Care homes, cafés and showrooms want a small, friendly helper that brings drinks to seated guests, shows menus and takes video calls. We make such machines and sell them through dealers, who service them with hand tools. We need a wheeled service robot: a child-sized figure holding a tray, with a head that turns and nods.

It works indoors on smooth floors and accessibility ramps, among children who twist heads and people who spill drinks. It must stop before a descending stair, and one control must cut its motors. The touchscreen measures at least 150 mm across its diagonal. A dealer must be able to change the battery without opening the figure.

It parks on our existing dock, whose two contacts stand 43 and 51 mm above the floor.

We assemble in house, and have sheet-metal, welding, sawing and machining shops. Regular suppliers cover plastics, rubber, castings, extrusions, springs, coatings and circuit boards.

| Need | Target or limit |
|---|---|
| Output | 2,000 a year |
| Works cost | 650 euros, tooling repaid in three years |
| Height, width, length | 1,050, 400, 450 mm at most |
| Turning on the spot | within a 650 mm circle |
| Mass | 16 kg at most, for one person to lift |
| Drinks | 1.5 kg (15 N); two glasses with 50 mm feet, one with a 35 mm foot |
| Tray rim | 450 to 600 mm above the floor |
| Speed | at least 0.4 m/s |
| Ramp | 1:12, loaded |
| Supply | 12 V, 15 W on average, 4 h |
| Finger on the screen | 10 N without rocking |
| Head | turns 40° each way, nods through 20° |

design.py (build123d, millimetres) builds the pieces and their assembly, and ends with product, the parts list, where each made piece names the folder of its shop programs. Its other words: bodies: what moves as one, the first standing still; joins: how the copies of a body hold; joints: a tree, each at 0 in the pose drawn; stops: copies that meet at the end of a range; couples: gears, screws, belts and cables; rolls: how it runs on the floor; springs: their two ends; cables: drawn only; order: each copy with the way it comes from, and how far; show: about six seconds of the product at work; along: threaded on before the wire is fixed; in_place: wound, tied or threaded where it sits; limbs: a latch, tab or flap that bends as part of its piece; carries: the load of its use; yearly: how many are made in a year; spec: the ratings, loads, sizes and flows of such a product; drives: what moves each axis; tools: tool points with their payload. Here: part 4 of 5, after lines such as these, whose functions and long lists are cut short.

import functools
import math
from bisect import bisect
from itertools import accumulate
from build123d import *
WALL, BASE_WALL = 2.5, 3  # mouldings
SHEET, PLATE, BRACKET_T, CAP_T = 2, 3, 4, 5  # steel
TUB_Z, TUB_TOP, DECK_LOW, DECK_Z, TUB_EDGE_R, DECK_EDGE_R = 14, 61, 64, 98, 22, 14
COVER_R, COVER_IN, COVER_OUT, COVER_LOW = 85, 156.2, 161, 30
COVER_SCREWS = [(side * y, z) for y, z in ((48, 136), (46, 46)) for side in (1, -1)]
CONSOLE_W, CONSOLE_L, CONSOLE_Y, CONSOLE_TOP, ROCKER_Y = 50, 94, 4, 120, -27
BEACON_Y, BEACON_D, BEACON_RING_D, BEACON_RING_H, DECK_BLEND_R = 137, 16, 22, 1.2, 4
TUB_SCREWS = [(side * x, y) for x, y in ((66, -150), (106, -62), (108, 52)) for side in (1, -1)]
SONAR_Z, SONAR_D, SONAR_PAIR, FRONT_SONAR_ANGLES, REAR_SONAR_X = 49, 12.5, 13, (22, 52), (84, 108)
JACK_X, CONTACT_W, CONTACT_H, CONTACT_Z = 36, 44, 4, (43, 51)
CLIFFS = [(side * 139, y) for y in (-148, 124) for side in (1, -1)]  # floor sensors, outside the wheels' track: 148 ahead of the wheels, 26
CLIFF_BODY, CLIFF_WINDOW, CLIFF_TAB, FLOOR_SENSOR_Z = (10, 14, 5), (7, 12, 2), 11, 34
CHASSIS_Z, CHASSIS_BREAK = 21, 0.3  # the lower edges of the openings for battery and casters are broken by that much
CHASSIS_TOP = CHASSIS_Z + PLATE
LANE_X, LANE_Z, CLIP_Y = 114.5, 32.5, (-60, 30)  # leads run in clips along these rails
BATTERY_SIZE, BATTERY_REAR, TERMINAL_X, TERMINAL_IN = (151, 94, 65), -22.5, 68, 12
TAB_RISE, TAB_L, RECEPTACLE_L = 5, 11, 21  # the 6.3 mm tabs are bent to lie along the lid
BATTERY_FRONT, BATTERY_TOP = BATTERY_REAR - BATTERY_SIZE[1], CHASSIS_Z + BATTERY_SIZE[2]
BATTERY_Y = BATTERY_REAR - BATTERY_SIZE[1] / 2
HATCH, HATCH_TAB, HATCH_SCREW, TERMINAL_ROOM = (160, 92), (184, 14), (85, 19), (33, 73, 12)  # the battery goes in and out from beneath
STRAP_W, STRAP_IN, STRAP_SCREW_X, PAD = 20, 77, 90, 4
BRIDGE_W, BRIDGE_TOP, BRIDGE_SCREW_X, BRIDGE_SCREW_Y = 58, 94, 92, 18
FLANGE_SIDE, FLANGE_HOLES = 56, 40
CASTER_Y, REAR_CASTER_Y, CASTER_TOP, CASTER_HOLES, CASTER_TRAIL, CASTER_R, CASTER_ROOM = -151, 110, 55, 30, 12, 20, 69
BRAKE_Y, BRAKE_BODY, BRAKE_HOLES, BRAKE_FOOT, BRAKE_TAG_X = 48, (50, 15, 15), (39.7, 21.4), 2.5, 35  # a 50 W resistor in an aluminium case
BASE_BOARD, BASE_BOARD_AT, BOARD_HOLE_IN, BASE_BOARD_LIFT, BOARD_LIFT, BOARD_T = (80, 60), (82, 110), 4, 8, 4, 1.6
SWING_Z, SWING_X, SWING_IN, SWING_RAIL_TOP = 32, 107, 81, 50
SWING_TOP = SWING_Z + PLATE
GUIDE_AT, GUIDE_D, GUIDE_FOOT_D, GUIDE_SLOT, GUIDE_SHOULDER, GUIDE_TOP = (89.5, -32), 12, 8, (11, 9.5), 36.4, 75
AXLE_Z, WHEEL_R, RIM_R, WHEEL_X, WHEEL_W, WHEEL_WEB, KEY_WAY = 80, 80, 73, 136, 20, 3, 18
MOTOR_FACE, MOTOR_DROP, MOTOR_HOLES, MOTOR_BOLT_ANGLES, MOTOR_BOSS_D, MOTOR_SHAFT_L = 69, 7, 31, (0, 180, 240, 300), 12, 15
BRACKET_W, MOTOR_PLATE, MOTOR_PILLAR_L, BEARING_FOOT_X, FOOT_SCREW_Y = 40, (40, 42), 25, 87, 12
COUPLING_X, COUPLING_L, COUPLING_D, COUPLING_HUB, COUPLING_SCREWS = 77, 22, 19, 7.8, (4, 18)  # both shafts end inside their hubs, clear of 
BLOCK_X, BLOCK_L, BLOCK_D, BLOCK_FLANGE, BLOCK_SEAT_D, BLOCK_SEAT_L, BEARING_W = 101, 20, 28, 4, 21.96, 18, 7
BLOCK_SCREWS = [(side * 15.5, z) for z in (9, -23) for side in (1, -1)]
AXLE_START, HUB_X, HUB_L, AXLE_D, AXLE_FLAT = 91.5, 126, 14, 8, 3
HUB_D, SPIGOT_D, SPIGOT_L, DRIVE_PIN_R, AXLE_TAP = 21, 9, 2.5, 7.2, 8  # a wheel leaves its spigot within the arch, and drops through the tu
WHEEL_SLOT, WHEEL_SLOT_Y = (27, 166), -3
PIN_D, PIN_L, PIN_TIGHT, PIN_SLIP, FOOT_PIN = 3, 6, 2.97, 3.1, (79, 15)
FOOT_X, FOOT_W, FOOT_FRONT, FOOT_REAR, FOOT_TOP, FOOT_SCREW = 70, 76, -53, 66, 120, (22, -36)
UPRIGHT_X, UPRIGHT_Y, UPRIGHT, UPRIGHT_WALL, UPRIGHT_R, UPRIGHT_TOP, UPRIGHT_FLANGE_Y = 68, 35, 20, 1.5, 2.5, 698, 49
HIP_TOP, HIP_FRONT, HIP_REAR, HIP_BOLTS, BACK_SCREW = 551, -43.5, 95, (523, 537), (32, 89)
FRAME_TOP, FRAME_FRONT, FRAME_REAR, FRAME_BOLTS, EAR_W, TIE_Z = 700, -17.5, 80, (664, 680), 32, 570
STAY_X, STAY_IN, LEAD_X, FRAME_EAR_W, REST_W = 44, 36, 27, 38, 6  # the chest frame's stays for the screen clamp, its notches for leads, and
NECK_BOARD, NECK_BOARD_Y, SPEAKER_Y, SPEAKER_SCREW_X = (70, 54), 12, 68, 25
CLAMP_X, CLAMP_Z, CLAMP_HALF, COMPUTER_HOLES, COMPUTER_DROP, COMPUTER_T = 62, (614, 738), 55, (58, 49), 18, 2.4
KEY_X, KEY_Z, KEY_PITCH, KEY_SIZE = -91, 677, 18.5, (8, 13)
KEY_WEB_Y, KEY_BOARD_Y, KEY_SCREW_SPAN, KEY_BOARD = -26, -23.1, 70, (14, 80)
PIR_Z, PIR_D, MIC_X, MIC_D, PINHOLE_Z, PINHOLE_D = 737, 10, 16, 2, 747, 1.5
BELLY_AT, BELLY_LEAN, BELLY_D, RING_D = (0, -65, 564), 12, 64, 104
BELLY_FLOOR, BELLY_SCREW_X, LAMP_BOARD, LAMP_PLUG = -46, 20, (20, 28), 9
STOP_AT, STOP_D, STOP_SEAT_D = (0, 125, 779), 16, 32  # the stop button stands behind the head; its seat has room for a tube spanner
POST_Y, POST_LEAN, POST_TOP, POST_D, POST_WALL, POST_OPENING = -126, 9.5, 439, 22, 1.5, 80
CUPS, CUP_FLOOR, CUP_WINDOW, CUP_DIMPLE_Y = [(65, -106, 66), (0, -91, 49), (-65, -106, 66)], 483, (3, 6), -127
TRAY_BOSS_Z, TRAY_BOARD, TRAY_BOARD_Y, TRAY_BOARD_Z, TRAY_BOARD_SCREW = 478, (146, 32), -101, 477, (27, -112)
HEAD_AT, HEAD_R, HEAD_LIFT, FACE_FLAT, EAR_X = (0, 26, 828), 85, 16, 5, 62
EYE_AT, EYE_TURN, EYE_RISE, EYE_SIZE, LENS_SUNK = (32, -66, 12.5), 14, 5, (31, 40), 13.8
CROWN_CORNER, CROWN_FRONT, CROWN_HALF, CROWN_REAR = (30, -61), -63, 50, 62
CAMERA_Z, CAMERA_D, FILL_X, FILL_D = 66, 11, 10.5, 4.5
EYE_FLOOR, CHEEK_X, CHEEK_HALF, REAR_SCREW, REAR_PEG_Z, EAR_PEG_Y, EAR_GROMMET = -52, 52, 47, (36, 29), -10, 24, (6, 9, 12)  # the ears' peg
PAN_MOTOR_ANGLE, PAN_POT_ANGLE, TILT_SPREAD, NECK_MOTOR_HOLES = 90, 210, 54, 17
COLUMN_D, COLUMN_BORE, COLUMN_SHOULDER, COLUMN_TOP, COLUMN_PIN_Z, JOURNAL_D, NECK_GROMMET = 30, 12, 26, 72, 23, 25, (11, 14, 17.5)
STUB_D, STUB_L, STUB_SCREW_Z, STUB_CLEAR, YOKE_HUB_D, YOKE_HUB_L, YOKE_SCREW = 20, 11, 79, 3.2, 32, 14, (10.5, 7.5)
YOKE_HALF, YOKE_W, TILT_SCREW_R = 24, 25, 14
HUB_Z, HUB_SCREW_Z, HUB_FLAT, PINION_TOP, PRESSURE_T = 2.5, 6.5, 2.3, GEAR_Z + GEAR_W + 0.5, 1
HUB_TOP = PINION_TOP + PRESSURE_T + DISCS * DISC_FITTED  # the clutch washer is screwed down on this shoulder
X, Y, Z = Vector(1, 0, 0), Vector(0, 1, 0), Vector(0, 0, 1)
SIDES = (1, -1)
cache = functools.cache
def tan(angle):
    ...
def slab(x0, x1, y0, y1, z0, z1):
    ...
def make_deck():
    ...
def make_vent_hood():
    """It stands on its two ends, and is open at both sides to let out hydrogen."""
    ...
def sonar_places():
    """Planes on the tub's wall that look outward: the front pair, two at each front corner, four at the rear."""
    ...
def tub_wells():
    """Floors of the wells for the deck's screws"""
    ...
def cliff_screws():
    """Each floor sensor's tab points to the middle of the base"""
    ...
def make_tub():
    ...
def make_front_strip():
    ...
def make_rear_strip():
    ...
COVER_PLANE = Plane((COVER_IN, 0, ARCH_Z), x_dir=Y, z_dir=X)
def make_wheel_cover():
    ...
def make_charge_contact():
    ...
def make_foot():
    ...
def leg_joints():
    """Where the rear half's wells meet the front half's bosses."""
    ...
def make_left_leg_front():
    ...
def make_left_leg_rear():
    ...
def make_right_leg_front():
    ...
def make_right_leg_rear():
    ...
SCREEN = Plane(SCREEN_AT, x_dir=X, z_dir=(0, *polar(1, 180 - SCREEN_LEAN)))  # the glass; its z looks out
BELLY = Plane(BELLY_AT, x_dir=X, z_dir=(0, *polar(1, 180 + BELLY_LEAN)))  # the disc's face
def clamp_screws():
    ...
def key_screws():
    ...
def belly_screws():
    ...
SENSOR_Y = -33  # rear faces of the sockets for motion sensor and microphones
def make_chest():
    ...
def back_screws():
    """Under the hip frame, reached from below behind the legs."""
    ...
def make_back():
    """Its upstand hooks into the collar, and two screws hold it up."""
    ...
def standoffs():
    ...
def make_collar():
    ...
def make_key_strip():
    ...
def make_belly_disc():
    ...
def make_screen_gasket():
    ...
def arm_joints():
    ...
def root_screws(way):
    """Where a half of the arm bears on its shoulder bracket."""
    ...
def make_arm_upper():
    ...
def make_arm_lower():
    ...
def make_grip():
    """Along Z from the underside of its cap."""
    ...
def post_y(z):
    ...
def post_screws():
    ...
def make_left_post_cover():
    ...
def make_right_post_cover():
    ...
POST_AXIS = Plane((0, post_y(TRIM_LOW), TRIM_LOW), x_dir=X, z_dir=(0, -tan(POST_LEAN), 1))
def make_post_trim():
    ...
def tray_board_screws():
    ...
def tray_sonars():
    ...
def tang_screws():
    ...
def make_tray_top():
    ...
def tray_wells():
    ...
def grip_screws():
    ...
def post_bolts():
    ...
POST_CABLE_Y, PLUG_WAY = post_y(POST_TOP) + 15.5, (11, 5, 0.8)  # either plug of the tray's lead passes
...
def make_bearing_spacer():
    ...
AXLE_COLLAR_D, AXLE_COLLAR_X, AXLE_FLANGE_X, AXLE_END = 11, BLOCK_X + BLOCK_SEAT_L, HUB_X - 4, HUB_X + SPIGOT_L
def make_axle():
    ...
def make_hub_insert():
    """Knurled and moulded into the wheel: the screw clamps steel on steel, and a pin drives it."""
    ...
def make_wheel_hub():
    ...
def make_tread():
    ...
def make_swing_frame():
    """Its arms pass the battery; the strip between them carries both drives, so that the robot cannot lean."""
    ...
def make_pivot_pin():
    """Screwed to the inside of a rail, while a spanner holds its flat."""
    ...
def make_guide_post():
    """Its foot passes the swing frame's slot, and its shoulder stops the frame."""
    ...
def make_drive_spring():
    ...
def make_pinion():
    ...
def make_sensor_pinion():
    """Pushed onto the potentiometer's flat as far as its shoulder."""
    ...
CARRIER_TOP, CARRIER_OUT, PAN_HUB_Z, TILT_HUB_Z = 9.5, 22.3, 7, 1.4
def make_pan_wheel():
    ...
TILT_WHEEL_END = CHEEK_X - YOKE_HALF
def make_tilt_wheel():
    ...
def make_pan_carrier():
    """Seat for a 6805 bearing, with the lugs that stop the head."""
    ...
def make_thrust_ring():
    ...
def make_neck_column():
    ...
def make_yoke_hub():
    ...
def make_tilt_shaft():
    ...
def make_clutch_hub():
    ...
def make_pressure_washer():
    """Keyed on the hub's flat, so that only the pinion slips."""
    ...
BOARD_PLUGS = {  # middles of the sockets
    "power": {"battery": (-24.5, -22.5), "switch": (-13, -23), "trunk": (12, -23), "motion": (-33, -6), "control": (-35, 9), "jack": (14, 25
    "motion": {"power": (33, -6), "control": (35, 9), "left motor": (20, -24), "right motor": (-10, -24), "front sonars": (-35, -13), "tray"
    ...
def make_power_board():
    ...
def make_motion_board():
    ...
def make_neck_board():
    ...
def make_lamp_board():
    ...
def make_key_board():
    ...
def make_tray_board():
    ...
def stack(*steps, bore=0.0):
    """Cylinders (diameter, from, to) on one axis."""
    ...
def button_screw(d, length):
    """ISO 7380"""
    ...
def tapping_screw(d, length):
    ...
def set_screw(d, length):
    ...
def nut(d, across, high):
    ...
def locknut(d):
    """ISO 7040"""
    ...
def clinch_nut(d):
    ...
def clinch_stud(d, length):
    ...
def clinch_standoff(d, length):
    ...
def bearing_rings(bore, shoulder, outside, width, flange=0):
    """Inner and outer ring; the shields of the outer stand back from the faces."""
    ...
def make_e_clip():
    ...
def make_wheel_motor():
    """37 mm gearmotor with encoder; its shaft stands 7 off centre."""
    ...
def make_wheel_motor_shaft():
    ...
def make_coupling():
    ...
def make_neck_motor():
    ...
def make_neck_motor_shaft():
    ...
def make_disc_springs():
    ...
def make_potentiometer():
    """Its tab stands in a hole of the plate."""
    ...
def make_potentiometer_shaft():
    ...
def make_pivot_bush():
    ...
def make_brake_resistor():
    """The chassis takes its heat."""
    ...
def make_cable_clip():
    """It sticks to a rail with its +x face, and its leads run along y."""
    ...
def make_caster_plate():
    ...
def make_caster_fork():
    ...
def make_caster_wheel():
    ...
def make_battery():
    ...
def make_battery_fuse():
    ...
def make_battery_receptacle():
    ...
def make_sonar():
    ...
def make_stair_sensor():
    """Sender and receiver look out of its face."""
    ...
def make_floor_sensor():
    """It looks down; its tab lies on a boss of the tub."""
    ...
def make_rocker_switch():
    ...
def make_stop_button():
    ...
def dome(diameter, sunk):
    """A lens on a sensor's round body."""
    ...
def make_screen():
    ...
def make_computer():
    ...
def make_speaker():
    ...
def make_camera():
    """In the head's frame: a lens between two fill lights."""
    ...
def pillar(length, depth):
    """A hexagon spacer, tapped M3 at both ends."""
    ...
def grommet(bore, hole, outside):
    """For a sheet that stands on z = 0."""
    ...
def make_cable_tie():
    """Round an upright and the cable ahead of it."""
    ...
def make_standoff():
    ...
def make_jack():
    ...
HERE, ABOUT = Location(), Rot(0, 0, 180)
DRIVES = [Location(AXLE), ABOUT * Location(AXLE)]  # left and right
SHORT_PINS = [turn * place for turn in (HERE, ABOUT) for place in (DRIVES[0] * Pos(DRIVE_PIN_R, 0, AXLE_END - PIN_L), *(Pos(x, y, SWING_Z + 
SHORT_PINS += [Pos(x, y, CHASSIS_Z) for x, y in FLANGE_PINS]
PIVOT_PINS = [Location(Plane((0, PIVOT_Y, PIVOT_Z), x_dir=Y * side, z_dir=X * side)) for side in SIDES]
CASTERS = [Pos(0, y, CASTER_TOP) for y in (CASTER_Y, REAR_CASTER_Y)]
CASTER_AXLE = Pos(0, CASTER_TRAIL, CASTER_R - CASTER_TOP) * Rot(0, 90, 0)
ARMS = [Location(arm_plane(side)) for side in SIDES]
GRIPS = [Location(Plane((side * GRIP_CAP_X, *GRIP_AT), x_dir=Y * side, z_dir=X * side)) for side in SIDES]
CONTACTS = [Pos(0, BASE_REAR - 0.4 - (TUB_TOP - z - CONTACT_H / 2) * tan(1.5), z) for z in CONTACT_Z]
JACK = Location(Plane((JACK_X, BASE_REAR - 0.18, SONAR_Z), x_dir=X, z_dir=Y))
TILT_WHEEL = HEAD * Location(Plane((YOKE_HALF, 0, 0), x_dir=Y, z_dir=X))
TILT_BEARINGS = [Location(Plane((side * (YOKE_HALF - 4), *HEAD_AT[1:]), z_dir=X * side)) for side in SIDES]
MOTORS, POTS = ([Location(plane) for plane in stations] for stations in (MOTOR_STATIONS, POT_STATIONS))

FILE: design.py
SONARS = [Location(plane) for plane in sonar_places()] + [Location(plane.offset(1)) for plane in tray_sonars()]
MICS = [Location(Plane((side * MIC_X, SENSOR_Y - 4, PIR_Z), z_dir=Y)) for side in SIDES]
LAMPS = [HEAD * Location(Plane((x, y - 1.5, z), x_dir=-X, z_dir=-Y)) for x, y, z in eye_screws()] + [Location(Plane((0, BELLY_FLOOR - 2, BELLY_AT[2]), x_dir=X, z_dir=-Y))]
BOARDS = {
    "power": Pos(*BASE_BOARD_AT, CHASSIS_TOP + BASE_BOARD_LIFT),
    "motion": Pos(-BASE_BOARD_AT[0], BASE_BOARD_AT[1], CHASSIS_TOP + BASE_BOARD_LIFT),
    "neck": Pos(0, NECK_BOARD_Y, HIP_TOP + BOARD_LIFT),
    "key": Location(Plane((KEY_X, KEY_BOARD_Y + BOARD_T, KEY_Z), x_dir=X, z_dir=-Y)),
    "tray": Pos(0, TRAY_BOARD_Y, TRAY_BOARD_Z - BOARD_T),
}
WASHER_TOP = GUIDE_TOP + 1.2


def seats(points, way, lift=0.0, frame=HERE):
    """Places for screws whose heads look along way, and bear so far off the points."""
    return [frame * Location(Plane(Vector(point) + way * lift, z_dir=way)) for point in points]


def outward(points):
    return [seat for point in points for seat in seats([point], X * math.copysign(1, point[0]))]


def point(frame, *at):
    return (frame * Pos(*at)).position


def facing(frame):
    return point(frame, 0, 0, 1) - frame.position


def inward(points):
    return [seat for point in points for seat in seats([point], -X * math.copysign(1, point[0]))]


def handed(points):
    """Places for a part that is turned about on the right side."""
    return [Pos(at) * (HERE if at[0] > 0 else ABOUT) for at in points]


POST_STUDS = square(0, POST_Y, FLANGE_HOLES)
EAR_GROMMETS = [HEAD * seat for side in SIDES for seat in outward([(side * CHEEK_X, way * EAR_PEG_Y, 0) for way in SIDES])]
BATTERY_PLUS, BATTERY_MINUS = (Vector(TERMINAL_X - 2.5, BATTERY_FRONT - TAB_RISE, z) for z in (BATTERY_TOP - TERMINAL_IN, CHASSIS_Z + TERMINAL_IN))

INSERTS = {
    **{f"flange nuts {k}": ("Clinch nut M5", seats(level(UPRIGHT_BOLTS[k::2], CHASSIS_TOP), Z, PLATE), f"Flange-{k + 1}") for k in (0, 1)},
    "bridge nuts": ("Clinch nut M4", seats(level(BRIDGE_SCREWS, CHASSIS_TOP), Z, PLATE), "Post bridge-1"),
    "post studs": ("Clinch stud M5x15", seats(level(POST_STUDS, BRIDGE_TOP - PLATE), Z), "Post bridge-1"),
    **{f"caster nuts {k}": ("Clinch nut M4", seats(level(square(0, 0, CASTER_HOLES), SHEET), Z, frame=place), f"Caster bracket-{k + 1}") for k, place in enumerate(CASTERS)},
    **{f"{name} nuts {k}": ("Clinch nut M4", inward([(side * (FRAME_HALF - SHEET), UPRIGHT_Y, z) for z in bolts]), sheet)
       for name, bolts, sheet in (("hip", HIP_BOLTS, "Hip frame-1"), ("frame", FRAME_BOLTS, "Chest frame-1")) for k, side in enumerate(SIDES)},
    "belly nuts": ("Clinch nut M3", seats([(x, HIP_FRONT, z) for x, _, z in belly_screws()], Y, SHEET), "Hip frame-1"),
    "speaker and back nuts": ("Clinch nut M3", seats(level(SPEAKER_SCREWS, HIP_TOP - SHEET) + back_screws(), Z, SHEET), "Hip frame-1"),
    "neck board standoffs": ("Clinch standoff M3x6", seats(level(NECK_BOARD_SCREWS, HIP_TOP - SHEET), Z), "Hip frame-1"),
    "pan nuts": ("Clinch nut M3", seats(frame_threads(), -Z, SHEET), "Chest frame-1"),
    "computer standoffs": ("Clinch standoff M3x6", seats(level(COMPUTER_SCREWS, -SHEET), Z, frame=Location(COMPUTER)), "Screen clamp-1"),
    "stay nuts": ("Clinch nut M3", seats(stay_screws(), -Y, SHEET), "Screen clamp-1"),
    **{f"eye nut {k}": ("Clinch nut M3", seats([(side * EYE_AT[0], -CHEEK_HALF, EYE_AT[2])], Y, SHEET, HEAD), sheet) for k, (side, sheet) in enumerate(zip(SIDES, ("Left cheek-1", "Right cheek-1")))},
}

# Machine screws and set screws are bought with a locking patch on the thread
FIXINGS = {
    **{job: (kind, places) for job, (kind, places, _) in INSERTS.items()},
    **{f"motor {k}": ("Screw M3x8", seats(level(MOTOR_BOLTS, MOTOR_FACE), Z, PLATE, drive)) for k, drive in enumerate(DRIVES)},
    **{f"block {k}": ("Screw M3x12", seats(level(BLOCK_SCREWS, BLOCK_X), Z, BLOCK_FLANGE, drive)) for k, drive in enumerate(DRIVES)},
    **{f"motor plate {k}": ("Screw M3x8", seats(level(BLOCK_SCREWS, MOTOR_FACE), -Z, frame=drive)) for k, drive in enumerate(DRIVES)},
    **{f"motor flat {k}": ("Set screw M4x6", seats([(0, 2.5, COUPLING_X + COUPLING_SCREWS[0])], Y, 6, drive)) for k, drive in enumerate(DRIVES)},
    **{f"axle flat {k}": ("Set screw M4x6", seats([(0, AXLE_FLAT, COUPLING_X + COUPLING_SCREWS[1])], Y, 6, drive)) for k, drive in enumerate(DRIVES)},
    **{f"wheel {k}": ("Screw M5x20", seats([(0, 0, HUB_X + HUB_L)], Z, SHEET, drive)) for k, drive in enumerate(DRIVES)},
    "drive feet": ("Screw M4x8", seats(level(DRIVE_FEET, SWING_Z), -Z)),
    **{f"pivot {k}": ("Screw M5x10", outward([at])) for k, at in enumerate(PIVOTS)},
    "uprights": ("Screw M5x10", seats(level(UPRIGHT_BOLTS, CHASSIS_Z), -Z)),
    **{f"caster {k}": ("Screw M4x6", seats(level(square(0, 0, CASTER_HOLES), 0), -Z, 2, place)) for k, place in enumerate(CASTERS)},
    "caster brackets": ("Screw M3x5", seats(level(HAT_SCREWS, CHASSIS_TOP), Z, SHEET)),
    "brake resistor": ("Screw M3x6", seats(level(BRAKE_SCREWS, CHASSIS_TOP), Z, BRAKE_FOOT)),
    "guide feet": ("Screw M4x8", seats(level(GUIDES, CHASSIS_Z), -Z)),
    "guide tops": ("Screw M4x8", seats(level(GUIDES, WASHER_TOP), Z)),
    "base boards": ("Screw M3x5", seats(level(BASE_BOARD_SCREWS, CHASSIS_TOP), Z, BASE_BOARD_LIFT + BOARD_T)),
    "board pillars": ("Screw M3x6", seats(level(BASE_BOARD_SCREWS, CHASSIS_Z), -Z)),
    "hatch": ("Screw M3x5", seats(level(HATCH_SCREWS, CHASSIS_Z), -Z, SHEET)),
    "strap": ("Screw M3x5", seats(level(STRAP_SCREWS, CHASSIS_TOP), Z, SHEET)),
    "bridge": ("Screw M4x10", seats(level(BRIDGE_SCREWS, CHASSIS_Z), -Z)),
    "floor sensors": ("Tapping screw 2.9x9.5", seats(cliff_screws(), Z, BOARD_T)),
    "tub": ("Screw M3x6", seats(level(TUB_SCREWS, CHASSIS_Z), -Z, WALL)),
    "feet": ("Tapping screw 2.9x13", seats(both([(FOOT_X + way * FOOT_SCREW[0], FOOT_SCREW[1], DECK_Z) for way in SIDES]), -Z, BASE_WALL)),
    "deck": ("Tapping screw 2.9x13", seats(tub_wells(), -Z, WALL)),
    **{f"wheel cover {k}": ("Tapping screw 2.2x9.5", outward([(side * (COVER_OUT - 2.8), y, z) for y, z in COVER_SCREWS])) for k, side in enumerate(SIDES)},
    "post": ("Locknut M5", seats(level(POST_STUDS, BRIDGE_TOP), Z, PLATE)),
    **{f"post cover {k}": ("Tapping screw 2.9x9.5", outward([(side * (x + WALL), y, z) for x, y, z in post_screws()])) for k, side in enumerate(SIDES)},
    **{f"leg {k}": ("Tapping screw 2.9x13", seats([(side * x, y, z) for x, y, z in leg_joints()], Y, WALL)) for k, side in enumerate(SIDES)},
    "neck board": ("Screw M3x6", seats(level(NECK_BOARD_SCREWS, HIP_TOP), Z, BOARD_LIFT + BOARD_T)),
    "speaker": ("Screw M3x6", seats(level(SPEAKER_SCREWS, HIP_TOP), -Z, SHEET + 2)),
    **{f"hip frame {k}": ("Screw M4x25", outward([(side * (UPRIGHT_X + UPRIGHT / 2), UPRIGHT_Y, z) for z in HIP_BOLTS])) for k, side in enumerate(SIDES)},
    **{f"chest frame {k}": ("Screw M4x30", outward([(side * (UPRIGHT_X + UPRIGHT / 2 + PLATE), UPRIGHT_Y, z) for z in FRAME_BOLTS])) for k, side in enumerate(SIDES)},
    "stays": ("Screw M3x6", seats(stay_screws(), Y, SHEET)),
    "pan carrier": ("Screw M3x8", seats(level(CARRIER_SCREWS, 3), Z, frame=Location(PAN))),
    **{f"neck motor {k}": ("Screw M3x6", seats([(0, way * NECK_MOTOR_HOLES / 2, 0) for way in SIDES], Z, frame=motor)) for k, motor in enumerate(MOTORS)},
    **{f"clutch flat {k}": ("Set screw M3x4", seats([(-1.5, 0, HUB_SCREW_Z)], -X, 4, motor)) for k, motor in enumerate(MOTORS)},
    **{f"clutch {k}": ("Screw M3x8", seats([(0, 0, HUB_TOP)], Z, 1, motor)) for k, motor in enumerate(MOTORS)},
    "back": ("Screw M3x8", seats(back_screws(), -Z, 2.57)),
    "keys": ("Tapping screw 2.9x13", seats(key_screws(), Y, KEY_BOARD_Y + BOARD_T - KEY_WEB_Y)),
    "computer": ("Screw M3x6", seats(level(COMPUTER_SCREWS, BOARD_LIFT), Z, COMPUTER_T, Location(COMPUTER))),
    "screen": ("Tapping screw 2.9x9.5", seats(clamp_screws(), Y, SHEET)),
    "chest": ("Screw M3x6", seats(belly_screws()[::2], -Y)),
    "belly lamp": ("Screw M3x10", seats([(0, 0, BOARD_T)], Z, frame=LAMPS[2])),
    "collar": ("Screw M3x8", seats(standoffs(), Z, WALL)),
    "yoke": ("Screw M3x8", seats([(x, y + HEAD_AT[1], YOKE_Z) for x, y in YOKE_SCREWS], Z, SHEET)),
    **{f"yoke hub {k}": ("Screw M3x10", outward([(side * YOKE_HUB_D / 2, HEAD_AT[1], FRAME_TOP + STUB_SCREW_Z)])) for k, side in enumerate(SIDES)},
    **{f"cheek {k}": ("Screw M4x8", seats([(side * CHEEK_X, 0, 0)], X * side, SHEET, HEAD)) for k, side in enumerate(SIDES)},
    "tilt wheel": ("Tapping screw 2.9x13", seats([(CHEEK_X, way * TILT_SCREW_R, 0) for way in SIDES], X, SHEET, HEAD)),
    "rear of head": ("Tapping screw 2.9x13", seats(rear_screws(), -Y, SHEET, HEAD)),
    "eyes": ("Screw M3x12", [lamp * Pos(0, 0, BOARD_T) for lamp in LAMPS[:2]]),
    "tray clamp": ("Screw M5x12", seats(level(post_bolts(), POST_TOP), Z, WALL + PLATE)),
    "tray board": ("Tapping screw 2.9x13", seats(tray_board_screws(), -Z, BOARD_T)),
    "tray": ("Tapping screw 2.9x13", seats(tray_wells(), -Z, WALL)),
    **{f"arm {k}": ("Tapping screw 2.9x13", seats(arm_joints(), -Z, WALL, arm)) for k, arm in enumerate(ARMS)},
    **{f"arm root {k}": ("Tapping screw 2.9x13", seats(root_screws(-1), -Z, WALL, arm)) for k, arm in enumerate(ARMS)},
    "grips": ("Tapping screw 2.9x13", seats(grip_screws(), -Z) + seats(tang_screws(), -Z, WALL)),
}
SCREWS = {name: [(job, place) for job, (kind, places) in FIXINGS.items() if kind == name for place in places] for name, _ in FIXINGS.values()}


STANDARDS = {
    "Screw": ("ISO7380", button_screw), "Tapping screw": ("TAPPING", tapping_screw), "Set screw": ("ISO4026", set_screw), "Locknut": ("ISO7040", locknut),
    "Clinch nut": ("CLINCH", clinch_nut), "Clinch stud": ("STUD", clinch_stud), "Clinch standoff": ("STANDOFF", clinch_standoff),
}


def standard(name):
    kind, size = name.rsplit(" ", 1)
    return f"{STANDARDS[kind][0]} {size}"


@cache
def screw(name):
    kind, size = name.rsplit(" ", 1)
    return STANDARDS[kind][1](*map(float, size.lstrip("M").split("x")))


def placed(name):
    return [place for _, place in SCREWS[name]]


if __name__ == "__main__":
    flange, upright, foot, wheel_cover, contact = make_flange(), make_upright(), make_foot(), make_wheel_cover(), make_charge_contact()
    motor_plate, bearing_bracket, bearing_block, axle, coupling = make_motor_plate(), make_bearing_bracket(), make_bearing_block(), make_axle(), make_coupling()
    wheel_hub, tread, wheel_motor, wheel_motor_shaft, e_clip = make_wheel_hub(), make_tread(), make_wheel_motor(), make_wheel_motor_shaft(), make_e_clip()
    guide_post, spring, caster_plate, caster_fork, caster_wheel = make_guide_post(), make_drive_spring(), make_caster_plate(), make_caster_fork(), make_caster_wheel()
    arm_upper, arm_lower, grip, bezel, cup_window = make_arm_upper(), make_arm_lower(), make_grip(), make_sonar_bezel(), make_cup_window()
    ear_cap, eye_lens, diffuser, lamp_board, sonar, floor_sensor = make_ear_cap(), make_eye_lens(), make_eye_diffuser(), make_lamp_board(), make_sonar(), make_floor_sensor()
    pinion, clutch_hub, neck_motor, neck_motor_shaft, pot, pot_shaft = make_pinion(), make_clutch_hub(), make_neck_motor(), make_neck_motor_shaft(), make_potentiometer(), make_potentiometer_shaft()
    wheel_bearing, neck_bearing, tilt_bearing = bearing_rings(8, 12.5, 22, 7), bearing_rings(25, 28.8, 37, 7), bearing_rings(8, 10.6, 15.97, 5, 18)
    wheel_bearings = [drive * Pos(0, 0, x) for drive in DRIVES for x in (BLOCK_X, AXLE_COLLAR_X - BEARING_W)]
    wheel_washer, spring_washer, clutch_washer, short_pin = stack((15, 0, SHEET), bore=5.3), stack((20, 0, 1.2), bore=4.3), stack((12, 0, 1), bore=3.2), stack((PIN_D, 0, PIN_L))
    hub_insert, bearing_spacer, pressure_washer, disc_springs, stair_sensor = make_hub_insert(), make_bearing_spacer(), make_pressure_washer(), make_disc_springs(), make_stair_sensor()
    motor_pillar, board_pillar, ear_grommet, cable_tie = pillar(MOTOR_PILLAR_L, 8), pillar(BASE_BOARD_LIFT, BASE_BOARD_LIFT), grommet(*EAR_GROMMET), make_cable_tie()
    standoff, pot_nut, microphone, fill_light = make_standoff(), nut(7, 10, 2), stack((6, 0, 2.7)), dome(FILL_D - 0.06, 0.2)
    caster_bracket, pivot_pin, pivot_bush, cable_clip, sensor_pinion = make_caster_bracket(), make_pivot_pin(), make_pivot_bush(), make_cable_clip(), make_sensor_pinion()
    pan = Location(PAN)

    assembly = Compound(children=[
        HERE * make_chassis(),  # Chassis-1
        HERE * make_swing_frame(),  # Swing frame-1
        *[place * pivot_bush for place in PIVOT_PINS],  # Pivot bush
        *[place * pivot_pin for place in PIVOT_PINS],  # Pivot pin
        *[place * motor_plate for place in DRIVES],  # Motor plate
        *[place * Pos(u, v, MOTOR_FACE + PLATE) * motor_pillar for place in DRIVES for u, v in BLOCK_SCREWS],  # Motor pillar
        *[place * bearing_bracket for place in (HERE, ABOUT)],  # Bearing bracket
        *[place * wheel_motor for place in DRIVES],  # Wheel motor
        *[place * wheel_motor_shaft for place in DRIVES],  # Wheel motor shaft
        *[place * Pos(0, 0, COUPLING_X) * coupling for place in DRIVES],  # Coupling
        *[place * bearing_block for place in DRIVES],  # Bearing block
        *[place * wheel_bearing[0] for place in wheel_bearings],  # Wheel bearing inner ring
        *[place * wheel_bearing[1] for place in wheel_bearings],  # Wheel bearing outer ring
        *[place * Pos(0, 0, BLOCK_X + BEARING_W) * bearing_spacer for place in DRIVES],  # Bearing spacer
        *[place * axle for place in DRIVES],  # Axle
        *[place * Pos(0, 0, CLIP_GROOVE[1] - 0.7) * e_clip for place in DRIVES],  # E-clip
        *[place * wheel_hub for place in DRIVES],  # Wheel hub
        *[place * tread for place in DRIVES],  # Tread
        *[place * hub_insert for place in DRIVES],  # Hub insert
        *[place * Pos(0, 0, HUB_X + HUB_L) * wheel_washer for place in DRIVES],  # Wheel washer
        *[place * short_pin for place in SHORT_PINS],  # Dowel pin 3x6
        *[Pos(0, y) * caster_bracket for y in (CASTER_Y, REAR_CASTER_Y)],  # Caster bracket
        *[place * caster_plate for place in CASTERS],  # Caster plate
        *[place * caster_fork for place in CASTERS],  # Caster fork
        *[place * CASTER_AXLE * caster_wheel for place in CASTERS],  # Caster wheel
        *[Pos(x, y) * guide_post for x, y in GUIDES],  # Guide post
        *[Pos(x, y, SWING_TOP) * spring for x, y in GUIDES],  # Drive spring
        *[Pos(x, y, GUIDE_TOP) * spring_washer for x, y in GUIDES],  # Spring washer
        Pos(0, BATTERY_REAR, CHASSIS_Z) * make_battery(),  # Battery-1
        Pos(BATTERY_PLUS) * make_battery_fuse(),  # Battery fuse-1
        Pos(BATTERY_MINUS) * make_battery_receptacle(),  # Battery receptacle-1
        HERE * make_battery_hatch(),  # Battery hatch-1
        Pos(0, BATTERY_Y, BATTERY_TOP + PAD) * make_battery_pad(),  # Battery pad-1
        HERE * make_battery_strap(),  # Battery strap-1
        HERE * make_post_bridge(),  # Post bridge-1
        *[Pos(x, y, CHASSIS_TOP) * board_pillar for x, y in BASE_BOARD_SCREWS],  # Board pillar
        BOARDS["power"] * make_power_board(),  # Power board-1
        BOARDS["motion"] * make_motion_board(),  # Motion board-1
        Pos(0, BRAKE_Y, CHASSIS_TOP) * make_brake_resistor(),  # Brake resistor-1
        *[place * cable_clip for place in handed(both([(LANE_X, y, LANE_Z) for y in CLIP_Y]))],  # Cable clip
        HERE * make_tub(),  # Tub-1
        HERE * make_front_strip(),  # Front strip-1
        HERE * make_rear_strip(),  # Rear strip-1
        HERE * make_deck(),  # Deck-1
        *[place * Location(COVER_PLANE) * wheel_cover for place in (HERE, ABOUT)],  # Wheel cover
        *[place * contact for place in CONTACTS],  # Charge contact
        JACK * make_jack(),  # Charge jack-1
        JACK * Pos(0, 0, -BASE_WALL - 2.3) * nut(8, 11, 2),  # Jack nut-1
        *[place * sonar for place in SONARS],  # Ultrasonic sensor
        *[place * floor_sensor for place in handed(level(CLIFFS, FLOOR_SENSOR_Z))],  # Floor sensor
        Pos(0, BEACON_Y, DECK_Z + 3) * dome(BEACON_D - 0.06, 8),  # Dock sensor-1
        Pos(0, ROCKER_Y, CONSOLE_TOP) * make_rocker_switch(),  # Main switch-1
        HERE * make_vent_hood(),  # Vent hood-1
        Pos(STOP_AT) * make_stop_button(),  # Stop button-1
        Pos(STOP_AT) * Pos(0, 0, -WALL - 3) * nut(STOP_D, 19, 3),  # Stop button nut-1
        *[Pos(side * FOOT_X, 0) * foot for side in SIDES],  # Foot
        *[Pos(side * UPRIGHT_X, UPRIGHT_FLANGE_Y, CHASSIS_TOP) * flange for side in SIDES],  # Flange
        Pos(0, POST_Y, BRIDGE_TOP) * make_post_flange(),  # Post flange-1
        *[Pos(side * UPRIGHT_X, UPRIGHT_Y) * upright for side in SIDES],  # Upright
        *[Pos(side * UPRIGHT_X, UPRIGHT_Y, TIE_Z) * cable_tie for side in SIDES],  # Cable tie
        HERE * make_left_leg_front(),  # Left leg front-1
        HERE * make_left_leg_rear(),  # Left leg rear-1
        HERE * make_right_leg_front(),  # Right leg front-1
        HERE * make_right_leg_rear(),  # Right leg rear-1
        HERE * make_hip_frame(),  # Hip frame-1
        BOARDS["neck"] * make_neck_board(),  # Neck board-1
        Pos(0, SPEAKER_Y, HIP_TOP - SHEET) * make_speaker(),  # Speaker-1
        HERE * make_chest_frame(),  # Chest frame-1
        HERE * make_left_shoulder_bracket(),  # Left shoulder bracket-1
        HERE * make_right_shoulder_bracket(),  # Right shoulder bracket-1
        *[Pos(at) * standoff for at in standoffs()],  # Standoff
        HERE * make_back(),  # Back-1
        HERE * make_chest(),  # Chest-1
        HERE * make_collar(),  # Collar-1
        Location(SCREEN) * make_screen_gasket(),  # Screen gasket-1
        Location(SCREEN) * make_screen(),  # Touchscreen-1
        HERE * make_screen_clamp(),  # Screen clamp-1
        Location(COMPUTER.offset(BOARD_LIFT)) * make_computer(),  # Computer-1
        HERE * make_key_strip(),  # Key strip-1
        BOARDS["key"] * make_key_board(),  # Key board-1
        Location(Plane((0, SENSOR_Y - 11, PIR_Z), z_dir=-Y)) * dome(PIR_D - 0.06, 9),  # Motion sensor-1
        *[place * microphone for place in MICS],  # Microphone
        *[place * lamp_board for place in LAMPS],  # Lamp board
        Location(BELLY) * make_belly_disc(),  # Belly disc-1
        pan * make_pan_carrier(),  # Pan carrier-1
        pan * neck_bearing[0],  # Neck bearing inner ring-1
        pan * neck_bearing[1],  # Neck bearing outer ring-1
        pan * Pos(0, 0, CARRIER_TOP) * make_thrust_ring(),  # Thrust ring-1
        pan * make_pan_wheel(),  # Pan wheel-1
        pan * make_neck_column(),  # Neck column-1
        pan * Pos(COLUMN_D / 2 - 8, 0, COLUMN_PIN_Z) * Rot(0, 90, 0) * stack((3, 0, 8)),  # Dowel pin-1
        pan * Pos(0, 0, -1.4) * stack((30, 0, 1.2), bore=23.9).cut(slab(0, 16, -1.5, 1.5, 0, 2)),  # Circlip-1
        pan * Pos(0, 0, COLUMN_TOP) * make_yoke_hub(),  # Yoke hub-1
        HERE * make_yoke(),  # Yoke-1

        Pos(0, HEAD_AT[1], YOKE_Z) * grommet(*NECK_GROMMET),  # Neck grommet-1
        *[place * neck_motor for place in MOTORS],  # Neck motor
        *[place * neck_motor_shaft for place in MOTORS],  # Neck motor shaft
        *[place * clutch_hub for place in MOTORS],  # Clutch hub
        *[place * pinion for place in MOTORS],  # Pinion
        *[place * sensor_pinion for place in POTS],  # Sensor pinion
        *[place * pressure_washer for place in MOTORS],  # Pressure washer
        *[place * Pos(0, 0, PINION_TOP + PRESSURE_T) * disc_springs for place in MOTORS],  # Disc springs
        *[place * Pos(0, 0, HUB_TOP) * clutch_washer for place in MOTORS],  # Clutch washer
        *[place * pot for place in POTS],  # Potentiometer
        *[place * pot_shaft for place in POTS],  # Potentiometer shaft
        *[place * pot_nut for place in POTS],  # Potentiometer nut
        *[place * tilt_bearing[0] for place in TILT_BEARINGS],  # Tilt bearing inner ring
        *[place * tilt_bearing[1] for place in TILT_BEARINGS],  # Tilt bearing outer ring
        HEAD * Rot(0, 90, 0) * make_tilt_shaft(),  # Tilt shaft-1
        TILT_WHEEL * make_tilt_wheel(),  # Tilt wheel-1
        HEAD * Pos(-CHEEK_X, 0) * Rot(0, 90, 0) * stack((11, 0, TILT_WHEEL_END - 1), bore=8.2),  # Tilt spacer-1
        HEAD * make_left_cheek(),  # Left cheek-1
        HEAD * make_right_cheek(),  # Right cheek-1
        *[place * ear_grommet for place in EAR_GROMMETS],  # Ear grommet
        HEAD * make_rear_head_shell(),  # Rear head shell-1
        HEAD * make_face_shell(),  # Face shell-1
        HEAD * make_crown(),  # Crown-1
        HEAD * make_camera(),  # Camera-1
        *[HEAD * Pos(side * FILL_X, CROWN_FRONT + 1.6, CAMERA_Z) * Rot(90, 0, 0) * fill_light for side in SIDES],  # Fill light
        *[HEAD * Location(eye_plane(side)) * diffuser for side in SIDES],  # Eye diffuser
        *[HEAD * Location(eye_plane(side).offset(1)) * eye_lens for side in SIDES],  # Eye lens
        *[HEAD * turn * ear_cap for turn in (HERE, Rot(0, 180, 0))],  # Ear cap
        Location(POST_FOOT) * make_post_tube(),  # Post tube-1
        Pos(0, post_y(POST_TOP - CAP_T), POST_TOP - CAP_T) * make_post_cap(),  # Post cap-1
        HERE * make_left_post_cover(),  # Left post cover-1
        HERE * make_right_post_cover(),  # Right post cover-1
        Location(POST_AXIS) * make_post_trim(),  # Post trim-1
        HERE * make_tray_underside(),  # Tray underside-1
        Pos(0, post_y(POST_TOP - CAP_T), POST_TOP + WALL) * make_tray_clamp(),  # Tray clamp-1
        *[Location(plane) * bezel for plane in tray_sonars()],  # Sonar bezel
        *[Location(plane) * stair_sensor for plane in stair_places()],  # Stair sensor
        HERE * make_tray_top(),  # Tray top-1
        *[Pos(x, y, CUP_FLOOR) * cup_window for x, y, _ in CUPS],  # Cup window
        BOARDS["tray"] * make_tray_board(),  # Tray board-1
        *[place * arm_upper for place in ARMS],  # Arm upper
        *[place * arm_lower for place in ARMS],  # Arm lower
        *[place * grip for place in GRIPS],  # Grip
        *[place * screw("Screw M3x5") for place in placed("Screw M3x5")],  # Screw M3x5
        *[place * screw("Screw M3x6") for place in placed("Screw M3x6")],  # Screw M3x6
        *[place * screw("Screw M3x8") for place in placed("Screw M3x8")],  # Screw M3x8
        *[place * screw("Screw M3x10") for place in placed("Screw M3x10")],  # Screw M3x10
        *[place * screw("Screw M3x12") for place in placed("Screw M3x12")],  # Screw M3x12
        *[place * screw("Screw M4x6") for place in placed("Screw M4x6")],  # Screw M4x6
        *[place * screw("Screw M4x8") for place in placed("Screw M4x8")],  # Screw M4x8
        *[place * screw("Screw M4x10") for place in placed("Screw M4x10")],  # Screw M4x10
        *[place * screw("Screw M4x25") for place in placed("Screw M4x25")],  # Screw M4x25
        *[place * screw("Screw M4x30") for place in placed("Screw M4x30")],  # Screw M4x30
        *[place * screw("Screw M5x10") for place in placed("Screw M5x10")],  # Screw M5x10
        *[place * screw("Screw M5x12") for place in placed("Screw M5x12")],  # Screw M5x12
        *[place * screw("Screw M5x20") for place in placed("Screw M5x20")],  # Screw M5x20
        *[place * screw("Set screw M3x4") for place in placed("Set screw M3x4")],  # Set screw M3x4
        *[place * screw("Set screw M4x6") for place in placed("Set screw M4x6")],  # Set screw M4x6
        *[place * screw("Tapping screw 2.2x9.5") for place in placed("Tapping screw 2.2x9.5")],  # Tapping screw 2.2x9.5
        *[place * screw("Tapping screw 2.9x9.5") for place in placed("Tapping screw 2.9x9.5")],  # Tapping screw 2.9x9.5
        *[place * screw("Tapping screw 2.9x13") for place in placed("Tapping screw 2.9x13")],  # Tapping screw 2.9x13
        *[place * screw("Locknut M5") for place in placed("Locknut M5")],  # Locknut M5
        *[place * screw("Clinch nut M3") for place in placed("Clinch nut M3")],  # Clinch nut M3
        *[place * screw("Clinch nut M4") for place in placed("Clinch nut M4")],  # Clinch nut M4
        *[place * screw("Clinch nut M5") for place in placed("Clinch nut M5")],  # Clinch nut M5
        *[place * screw("Clinch stud M5x15") for place in placed("Clinch stud M5x15")],  # Clinch stud M5x15
        *[place * screw("Clinch standoff M3x6") for place in placed("Clinch standoff M3x6")],  # Clinch standoff M3x6
    ])


# ---------------------------------------------------------------- the product

WHITE, ORANGE, NAVY, BLACK, SMOKE = "#f4f3ef plastic", "#fa8a19 plastic", "#0f1226 plastic", "black plastic", "#26241f plastic"
STEEL, TURNING_STEEL = "mild steel S235", "free-cutting steel 11SMnPb30"


def made(material, finish, *names):
    return {name: {"folder": name.lower().replace(" ", "_"), "material": material, "finish": finish} for name in names}


def bought(what, grams, finish="steel", **more):
    return {"bought": what, "grams": grams, "finish": finish, **more}


def thread(male, d, pitch, start, end):
    return {"male": male, "d": d, "pitch": pitch, "from": list(start), "to": list(end)}


def copies(name, *numbers):
    return [f"{name}-{number}" for number in numbers]


def ones(*names, number=1):
    return [f"{name}-{number}" for name in names]


def screws(*jobs):
    return [f"{name}-{k}" for name, places in SCREWS.items() for k, (job, _) in enumerate(places, 1) if job in jobs]


def triple(vector):
    return [round(c, 3) for c in Vector(vector)]


def put(names, way=None, travel=25):
    names = [names] if isinstance(names, str) else names
    return {"put": names, "from": triple(way), "travel": travel} if way else {"put": names}


def screw_in(*jobs, travel=30):
    """Steps that drive the screws of these jobs, each from the side of its head."""
    return [put(screws(job), facing(FIXINGS[job][1][0]), travel) for job in jobs]


def clinch(*jobs):
    """Nuts are pressed in from the side of their body, studs and standoffs from the sheet's far face."""
    return [put(screws(job), facing(INSERTS[job][1][0]) * (1 if "nut" in INSERTS[job][0] else -1), 20) for job in jobs]


def aside(name, *steps):
    return {"group": name, "steps": list(steps)}


def rings(name, number):
    return ones(f"{name} inner ring", f"{name} outer ring", number=number)


def hinge(name, on, at, axis, **more):
    return {"name": name, "type": "hinge", "on": on, "moves": name, "at": triple(at), "axis": triple(axis), **more}


def wheel_drive(k):
    """A drive is built on the bench; it stands on the swing frame on two dowels and two screws."""
    n, out = k + 1, facing(DRIVES[k])
    return [
        aside(f"motor {n}", put(f"Motor plate-{n}"), put(ones("Wheel motor", "Wheel motor shaft", number=n), -out), *screw_in(f"motor {k}")),
        aside(f"axle {n}", put(f"Axle-{n}"), put(copies("Dowel pin 3x6", 3 * n - 2), out)),
        aside(f"bracket {n}", put(f"Bearing bracket-{n}"), put(copies("Dowel pin 3x6", 3 * n - 1, 3 * n), -Z)),
        aside(f"drive {n}", put(f"Bearing block-{n}"), put(rings("Wheel bearing", 2 * n), -out, 35), put(f"Bearing spacer-{n}", -out), put(rings("Wheel bearing", 2 * n - 1), -out), put(f"@axle {n}", out, 45),
              put(f"E-clip-{n}", Y * -out.X), put(f"@bracket {n}", -out), put(copies("Motor pillar", *range(4 * n - 3, 4 * n + 1)), -out), *screw_in(f"block {k}"),
              put(f"Coupling-{n}", -out), put(f"@motor {n}", -out), *screw_in(f"motor plate {k}", f"axle flat {k}", f"motor flat {k}")),
    ]


def wheel(k):
    """A wheel comes up through the closed base's slot; its screw lies behind the wheel cover."""
    n, out = k + 1, facing(DRIVES[k])
    return [
        aside(f"wheel {n}", put(f"Hub insert-{n}"), put(f"Wheel hub-{n}", out), {"put": [f"Tread-{n}"], "in_place": "poured"}),  # each is moulded over the last
        {"put": [f"@wheel {n}"], "path": [triple(out * (SPIGOT_L + 0.2)), [0, WHEEL_SLOT_Y, 0], [0, 0, -2 * WHEEL_R]]},
        put(f"Wheel washer-{n}", out), *screw_in(f"wheel {k}"), put(f"Wheel cover-{n}", out), *screw_in(f"wheel cover {k}"),
    ]


def neck_drive(k):
    n, up = k + 1, facing(MOTORS[k])
    return [
        put(ones("Neck motor", "Neck motor shaft", number=n), -up), *screw_in(f"neck motor {k}"), put(f"Clutch hub-{n}", up), *screw_in(f"clutch flat {k}"),
        put(f"Pinion-{n}", up), put(f"Pressure washer-{n}", up), put(f"Disc springs-{n}", up), put(f"Clutch washer-{n}", up), *screw_in(f"clutch {k}"),
        put(ones("Potentiometer", "Potentiometer shaft", number=n), -up), put(f"Potentiometer nut-{n}", up), put(f"Sensor pinion-{n}", up),
    ]


def caster(k):
    n = k + 1
    unit = ones("Caster plate", "Caster fork", "Caster wheel", number=n)
    return [aside(f"caster {n}", put(f"Caster bracket-{n}"), *clinch(f"caster nuts {k}"), put(unit, -Z, 40), *screw_in(f"caster {k}")), put(f"@caster {n}", Z, 40)]


WIRE, CORD = 1.6, 2.4  # a single core, and a thin sheathed lead of two to four cores


def lead(d, *corners, finish="black rubber"):
    """A cable along straight runs with round corners; a corner is a point of the frame, or (body, point)."""
    bodies, points = zip(*((c[0], Vector(c[1])) if isinstance(tuple(c)[0], str) else ("frame", Vector(c)) for c in corners))
    runs = [b - a for a, b in zip(points, points[1:])]
    through = [[bodies[0], triple(points[0]), triple(runs[0].normalized())]]
    for k, (before, after) in enumerate(zip(runs, runs[1:]), 1):
        room = min(before.length * (0.95 if k == 1 else 0.49), after.length * (0.95 if k == len(runs) - 1 else 0.49))
        cut = min(max(4 * d * tan(before.get_angle(after) / 2), 1), room)
        through += [[bodies[k], triple(points[k] + run.normalized() * way * cut), triple(run.normalized())] for run, way in ((before, -1), (after, 1))]
    return {"d": d, "finish": finish, "through": [*through, [bodies[-1], triple(points[-1]), triple(runs[-1].normalized())]]}


def plug(board, name, rise, shift=0):
    """A cable's start at a socket, and its first corner above it."""
    x, y = BOARD_PLUGS[board][name]
    return [point(BOARDS[board], x + shift, y, z) for z in (BOARD_T, rise)]


def socket(board, name, rise, shift=0):
    return plug(board, name, rise, shift)[::-1]


def tail(frame, x, y, z, run):
    """A cable's last corner, and its end on the face of a part."""
    return [point(frame, x, y, z + run), point(frame, x, y, z)]


def computer(x, y, run=14):
    return tail(Location(COMPUTER.offset(BOARD_LIFT)), x, y, 8, run)


def sonar_tail(k, drop, run=9):
    return [at + Z * drop for at in tail(SONARS[k], 0, 0, -11, -run)]


def through_neck(x, y, top=YOKE_Z + 12):
    """Corners below and above the neck column's bore; the run below takes the twist."""
    return [(x, HEAD_AT[1] + y, FRAME_TOP - 75), ("neck", (x, HEAD_AT[1] + y, FRAME_TOP - 10)), ("neck", (x, HEAD_AT[1] + y, top))]


def in_head(*corners):
    return [("head", point(HEAD, *corner)) for corner in corners]


def on_neck(*corners):
    return [("neck", corner) for corner in corners]


def leg_run(side):
    """A loop of slack in the base, then up a leg, ahead of its upright."""
    x, y = side * UPRIGHT_X, UPRIGHT_Y - 16
    return [(side * 34, 116, 84), (side * 22, 46, 78), (side * 50, 36, 80), (side * 50, 32, 112), (side * 53, y, 128), (x, y, 156), (x, y, HIP_TOP + 44)]


def lane(side, rise):
    """Forward along a rail of the chassis, under the pivot and outside the swing frame."""
    return [(side * LANE_X, y, LANE_Z + rise) for y in (46, -104)]


def floor_tail(k, shift, top):
    x, y = CLIFFS[k]
    return [(x, y + shift, z) for z in (top, FLOOR_SENSOR_Z + BOARD_T)]


def base_cables():
    """No lead of the running gear lies over a flange or the bridge, and those to deck and figure are long enough to part the two by 100 and pull their plugs."""
    front, turn = -162, TERMINAL_ROOM[0] + 3  # the battery's leads loop forward, so that it can be lowered before they are pulled off
    stairs, tag_z = [Location(plane) for plane in stair_places()], CHASSIS_TOP + BRAKE_BODY[2] / 2
    return [
        lead(2.4, BATTERY_PLUS - X * RECEPTACLE_L, (turn, BATTERY_PLUS.Y, BATTERY_PLUS.Z), (turn, front, BATTERY_PLUS.Z), (108, front, BATTERY_PLUS.Z), *lane(1, 2)[::-1], (110, 81, 62),
             *socket("power", "battery", 30, 2), finish="red rubber"),
        lead(2.4, BATTERY_MINUS - X * RECEPTACLE_L, (turn, BATTERY_MINUS.Y, BATTERY_MINUS.Z), (turn, BATTERY_MINUS.Y, 62), (turn, front, 62), (108, front, 62), *lane(1, -2)[::-1], (110, 81, 54),
             *socket("power", "battery", 22, -2)),
        lead(3.4, (3.9, ROCKER_Y, 106), (16, ROCKER_Y, 106), (16, 38, 106), (12, 38, 68), (8, 108, 74), *socket("power", "switch", 42)),
        *[lead(WIRE, (side * BRAKE_TAG_X, BRAKE_Y, tag_z), (side * BRAKE_TAG_X, 72, tag_z + 8), (side * 30, 82, 60 + side), (50, 96, 60 + side), *socket("power", "brake", 28 + side)) for side in SIDES],
        lead(3, *plug("power", "jack", 30), (JACK_X + 10, 126, 64), (JACK_X + 8, 138, SONAR_Z + 1), (JACK_X, 140, SONAR_Z), point(JACK, 0, 0, -13)),
        *[lead(WIRE, *plug("power", "dock", 36 + 3 * k, 2.5 * k - 1.25), (CONTACT_W / 2 - 0.5 - 5 * k, 138, 68 + 3 * k), (CONTACT_W / 2 - 0.5, 144 - 4 * k, z), point(place, CONTACT_W / 2 - 0.5, -9, 0))
          for k, (place, z) in enumerate(zip(CONTACTS, CONTACT_Z))],
        lead(4.5, *plug("power", "motion", 33), *socket("motion", "power", 33)),
        lead(3, *plug("power", "control", 33), *socket("motion", "control", 33)),
        *[lead(3.4, ("swing", (side * 9, 15.5, AXLE_Z - MOTOR_DROP)), (side * 6, 84 - side * 2, 64 - side * 2), *socket("motion", name, 32 - side * 2)) for side, name in zip(SIDES, ("left motor", "right motor"))],
        lead(CORD, *plug("motion", "front sonars", 20), (-LANE_X + 2, 76, 46), *lane(-1, -2), (-108, -134, 42), *sonar_tail(5, -2.5, 12)),
        lead(CORD, *sonar_tail(5, 2.5)[::-1], *sonar_tail(3, 2.5)),
        lead(CORD, *sonar_tail(3, -2.5)[::-1], (-70, front, 46.5), (-48, -178, 46.5), *sonar_tail(1, -2.5, 7)),
        lead(CORD, *sonar_tail(1, 2.5, 7)[::-1], *sonar_tail(0, 2.5, 7)),
        lead(CORD, *sonar_tail(0, -2.5, 7)[::-1], (48, -178, 46.5), (70, front, 46.5), *sonar_tail(2, -2.5)),
        lead(CORD, *sonar_tail(2, 2.5)[::-1], *sonar_tail(4, 2.5)),
        lead(CORD, *plug("motion", "rear sonars", 24), (-116, 138, 54), *sonar_tail(9, -2.5, 7)),
        lead(CORD, *sonar_tail(9, 2.5)[::-1], *sonar_tail(7, 2.5)),
        lead(CORD, *sonar_tail(7, -2.5)[::-1], (-72, 139, 58), (-40, 134, 78), (0, 126, 78), (40, 134, 78), (70, 139, 76), (84, 141, 62), *sonar_tail(6, -2.5)),
        lead(CORD, *sonar_tail(6, 2.5)[::-1], *sonar_tail(8, 2.5)),
        lead(3, *plug("motion", "front floor", 30), (-110, 80, 56), *lane(-1, 2), (-120, -136, 56), *floor_tail(1, 3, 56)),
        lead(CORD, *floor_tail(1, -3, 68)[::-1], (-104, front - 3, 68), (104, front - 3, 68), *floor_tail(0, 0, 68)),
        lead(3, *plug("motion", "rear floor", 36), *floor_tail(3, -3, 66)),
        lead(CORD, *floor_tail(3, 3, 74)[::-1], (-60, 130, 89), (0, 122, 89), (60, 130, 89), *floor_tail(2, 0, 74)),
        lead(CORD, *plug("motion", "beacon", 40), (-24, 72, 72), (-6, 72, 72), (-4, BEACON_Y, 72), (0, BEACON_Y, DECK_Z - 8)),
        lead(3, *plug("motion", "tray", 46), (-16, 90, 78), (-16, 28, 97), (-16, -28, 97), (-22, -42, 90.5), (-84, -52, 90.5), (-84, -90, 90.5), (0, -91, 92), (0, -95, 111), (0, post_y(140) + 14.5, 140),
             (0, post_y(425) + 14.5, 425), (0, POST_CABLE_Y, 440), (0, POST_CABLE_Y, TRAY_BOARD_Z + 1.6), point(BOARDS["tray"], *BOARD_PLUGS["tray"]["in"], 3.2)),
        *[lead(CORD, point(SONARS[k], 0, 0, -11), point(SONARS[k], 0, 0, -20), (side * SONAR_PAIR, -212, TRAY_BOARD_Z + 1.4), point(BOARDS["tray"], *BOARD_PLUGS["tray"][name], 3))
          for k, side, name in zip((10, 11), SIDES, ("left sonar", "right sonar"))],
        *[lead(CORD, *tail(place, 0, 0, -12, -14)[::-1], *sonar_tail(k, -3, 16)) for k, place in zip((10, 11), stairs)],
        *[lead(CORD, *[at + X * 3 * side for at in tail(inner, 0, 0, -12, -16)[::-1]], *tail(outer, 0, 0, -12, -12)) for side, inner, outer in zip(SIDES, stairs, stairs[2:])],
    ]


def body_cables():
    lamp_y, eye_z = BELLY_AT[2] + LAMP_PLUG, EYE_AT[2] - LAMP_PLUG
    tilt_motor = MOTORS[1].position
    return [
        lead(4.5, *plug("power", "trunk", 54), *leg_run(1), *socket("neck", "trunk", 40)),
        lead(3, *plug("motion", "link", 54), (-70, 70, 86), *leg_run(-1), *socket("neck", "link", 40)),
        lead(3.4, *plug("neck", "computer", 50), *computer(-36, 12, 18)),
        lead(0.6, *[point(Location(COMPUTER), *at) for at in ((42, 0, 9), (52, 0, 9), (52, 0, -SHEET))], finish="white plastic"),
        *[lead(WIRE, (x, SPEAKER_Y, HIP_TOP + 13), (x, SPEAKER_Y, 606), (30 + x, 40, 620), *computer(36 + x, 12), finish=f"{colour} rubber") for x, colour in ((2, "red"), (-2, "black"))],
        *[lead(3, *tail(mic, 0, 0, 2.7, 22)[::-1], (side * LEAD_X, -12, PIR_Z - 22), (side * LEAD_X, -12, 690), *computer(side * 36, -12)) for side, mic in zip(SIDES, MICS)],
        lead(CORD, (0, SENSOR_Y + 1, PIR_Z), (0, -24, PIR_Z), (0, -24, 723), (5 - LEAD_X, -16, 712), (5 - LEAD_X, -10, 620), *socket("neck", "motion sensor", 30)),
        lead(3, *tail(BOARDS["key"], *BOARD_PLUGS["key"]["in"], 0, -16)[::-1], *socket("neck", "keys", 50)),
        lead(CORD, (0, BELLY_FLOOR - 2, lamp_y), (0, -28, lamp_y), *socket("neck", "belly", lamp_y - HIP_TOP - BOARD_LIFT)),
        lead(CORD, *plug("neck", "stop", 30), (30, 100, 610), *tail(Pos(STOP_AT), 0, 0, -24, -20)),
        lead(CORD, *plug("neck", "pan motor", 40), *tail(MOTORS[0], 0, 0, -52, -24)),
        lead(CORD, *plug("neck", "pan pot", 40), *tail(POTS[0], 0, 0, -11, -40)),
        lead(CORD, *plug("neck", "tilt motor", 30), *through_neck(-2, 3, YOKE_Z + 13), *on_neck((-6, tilt_motor.Y - 9, YOKE_Z + 9), (-40, tilt_motor.Y - 9, YOKE_Z + 9), *tail(MOTORS[1], 0, 0, -52, -12))),
        lead(CORD, *plug("neck", "tilt pot", 30), *through_neck(2.5, 2, YOKE_Z + 14), *on_neck(*tail(POTS[1], 0, 0, -11, -10.5))),
        *[lead(CORD, *plug("neck", "eyes", 30, side * 2), *through_neck(side * 3.2, -1.5, YOKE_Z + 26), *in_head((side * 4, -24, -2), (side * 10, -30, 14), (side * EYE_AT[0], -26, eye_z), (side * EYE_AT[0], EYE_FLOOR - 1.5, eye_z)))
          for side in SIDES],
        lead(2.4, *computer(-36, 0, 30)[::-1], (-20, 14, FRAME_TOP - 80), *through_neck(0, -3.2, YOKE_Z + 22), *in_head((0, -22, -8), (0, -14, 30), (0, -28, CAMERA_Z - 2), (0, CROWN_FRONT + 8.8, CAMERA_Z))),
    ]


WHEEL_MOTOR = "DC gear motor 37 mm, 12 V 12 W, 60:1, 60 rpm, flatted shaft 6 x 15, with Hall encoder"
NECK_MOTOR = "DC gear motor 25 mm, 12 V 2 W, 200:1, 25 rpm"
POTENTIOMETER = "endless potentiometer 16 mm, 10 k linear, 330 degrees of track, 6 mm D shaft, locating tab"  # it turns 200 between the pan stops: five teeth to spare each way
CASTER = "swivel castor 40 mm, plate 40 x 40, polyurethane wheel, 25 kg"
WHEELS = ("left wheel", "right wheel")
HEAD_WAY = point(HEAD, 0, -1, 0) - HEAD.position

product = {
    "name": "Wheeled service robot with tray",
    "yearly": 2000,
    "pieces": {
        **made("ABS", NAVY, "Deck", "Vent hood", "Tub", "Wheel cover", "Left post cover", "Right post cover"),
        **made("ABS", ORANGE, "Foot", "Left leg front", "Left leg rear", "Right leg front", "Right leg rear", "Arm upper", "Arm lower"),
        **made("ABS", WHITE, "Chest", "Back", "Collar", "Key strip", "Face shell", "Rear head shell", "Ear cap", "Tray top", "Tray underside", "Sonar bezel", "Grip"),
        **made("ABS", "#b9bdb9 plastic", "Post trim"),
        **made("PC", BLACK, "Crown"),
        **made("PC", SMOKE, "Eye lens"),
        **made("acrylic", SMOKE, "Belly disc", "Cup window"),
        **made("acrylic", "white plastic", "Eye diffuser"),
        **made("acrylic", "#4a1418 plastic", "Front strip", "Rear strip"),
        **made("foam", "black foam", "Battery pad", "Screen gasket"),
        **made("TPE", "black rubber", "Tread"),
        **made("PA6-GF30", BLACK, "Wheel hub", "Bearing block", "Pan carrier"),
        **made("acetal (POM)", "white plastic", "Pan wheel", "Tilt wheel", "Pinion", "Sensor pinion", "Thrust ring"),
        **made(STEEL, "zinc steel", "Chassis", "Battery hatch", "Motor plate", "Bearing bracket", "Caster bracket", "Battery strap", "Post bridge", "Hip frame", "Chest frame", "Screen clamp", "Tray clamp", "Yoke", "Left cheek", "Right cheek"),
        **made(STEEL, "zinc steel", "Swing frame", "Pressure washer", "Left shoulder bracket", "Right shoulder bracket"),
        **made(STEEL, "black paint", "Flange", "Post flange", "Upright", "Post tube", "Post cap"),
        **made(TURNING_STEEL, "blackened steel", "Axle", "Hub insert", "Guide post", "Pivot pin", "Tilt shaft", "Clutch hub"),
        **made("aluminium 6061-T6", "aluminium", "Neck column", "Yoke hub", "Bearing spacer"),
        **made("brass C260", "nickel", "Charge contact"),
        **made("spring steel", "steel", "Drive spring"),
        **made("FR4", "green plastic", "Power board", "Motion board", "Neck board", "Lamp board", "Key board", "Tray board"),
        "Wheel motor": bought(WHEEL_MOTOR, 200, threads=[thread(False, 3, 0.5, (u, v, MOTOR_FACE), (u, v, MOTOR_FACE - 6)) for u, v in MOTOR_BOLTS]),
        "Wheel motor shaft": bought(WHEEL_MOTOR, 6),
        "Coupling": bought("Oldham coupling 19 x 22, bores 6 and 8, 2.3 N m, for 1 mm of offset", 12, "aluminium", threads=[thread(False, 4, 0.7, (0, COUPLING_D / 2, z), (0, bore / 2, z)) for z, bore in zip(COUPLING_SCREWS, (6, AXLE_D))]),
        "Neck motor": bought(NECK_MOTOR, 90, threads=[thread(False, 3, 0.5, (0, way * NECK_MOTOR_HOLES / 2, -SHEET), (0, way * NECK_MOTOR_HOLES / 2, -SHEET - 6)) for way in SIDES]),
        "Neck motor shaft": bought(NECK_MOTOR, 2),
        "Potentiometer": bought(POTENTIOMETER, 6, threads=[thread(True, 7, 0.75, (0, 0, -SHEET), (0, 0, 5))]),
        "Potentiometer shaft": bought(POTENTIOMETER, 2),
        "Potentiometer nut": bought("panel nut M7 x 0.75", 0.8, threads=[thread(False, 7, 0.75, (0, 0, 0), (0, 0, 2))]),
        "Caster plate": bought(CASTER, 30, "zinc steel"),
        "Caster fork": bought(CASTER, 30, "zinc steel"),
        "Caster wheel": bought(CASTER, 18, "grey rubber"),
        "Pivot bush": bought("flanged polymer plain bearing 8 x 10 x 4", 0.3, "dark grey plastic"),
        "Brake resistor": bought("wirewound resistor in aluminium case, 2.2 ohm 50 W", 32, "aluminium"),
        "Battery": bought("sealed lead-acid battery 12 V 9 Ah, 151 x 65 x 94", 2600, BLACK),
        "Battery fuse": bought("mini blade fuse 7.5 A in a holder with 6.3 mm receptacle", 6, "red plastic"),
        "Battery receptacle": bought("insulated 6.3 mm crimp receptacle", 1, "blue plastic"),
        "Touchscreen": bought("7 inch capacitive touchscreen, 1024 x 600, 5 V 2 W", 170, "#17191e plastic"),
        "Computer": bought("single-board Android computer with wireless and audio amplifier, 5 V 5 W", 55, "green plastic"),
        "Speaker": bought("loudspeaker 40 mm, 4 ohm 3 W", 35, BLACK),
        "Microphone": bought("electret microphone 6 x 2.7", 0.2, BLACK),
        "Motion sensor": bought("PIR motion sensor 10 mm with lens, 5 V", 2, "#c9cdd6 plastic"),
        "Camera": bought("USB camera module 2 MP, 5 V 0.6 W, with fill light driver", 5, BLACK),
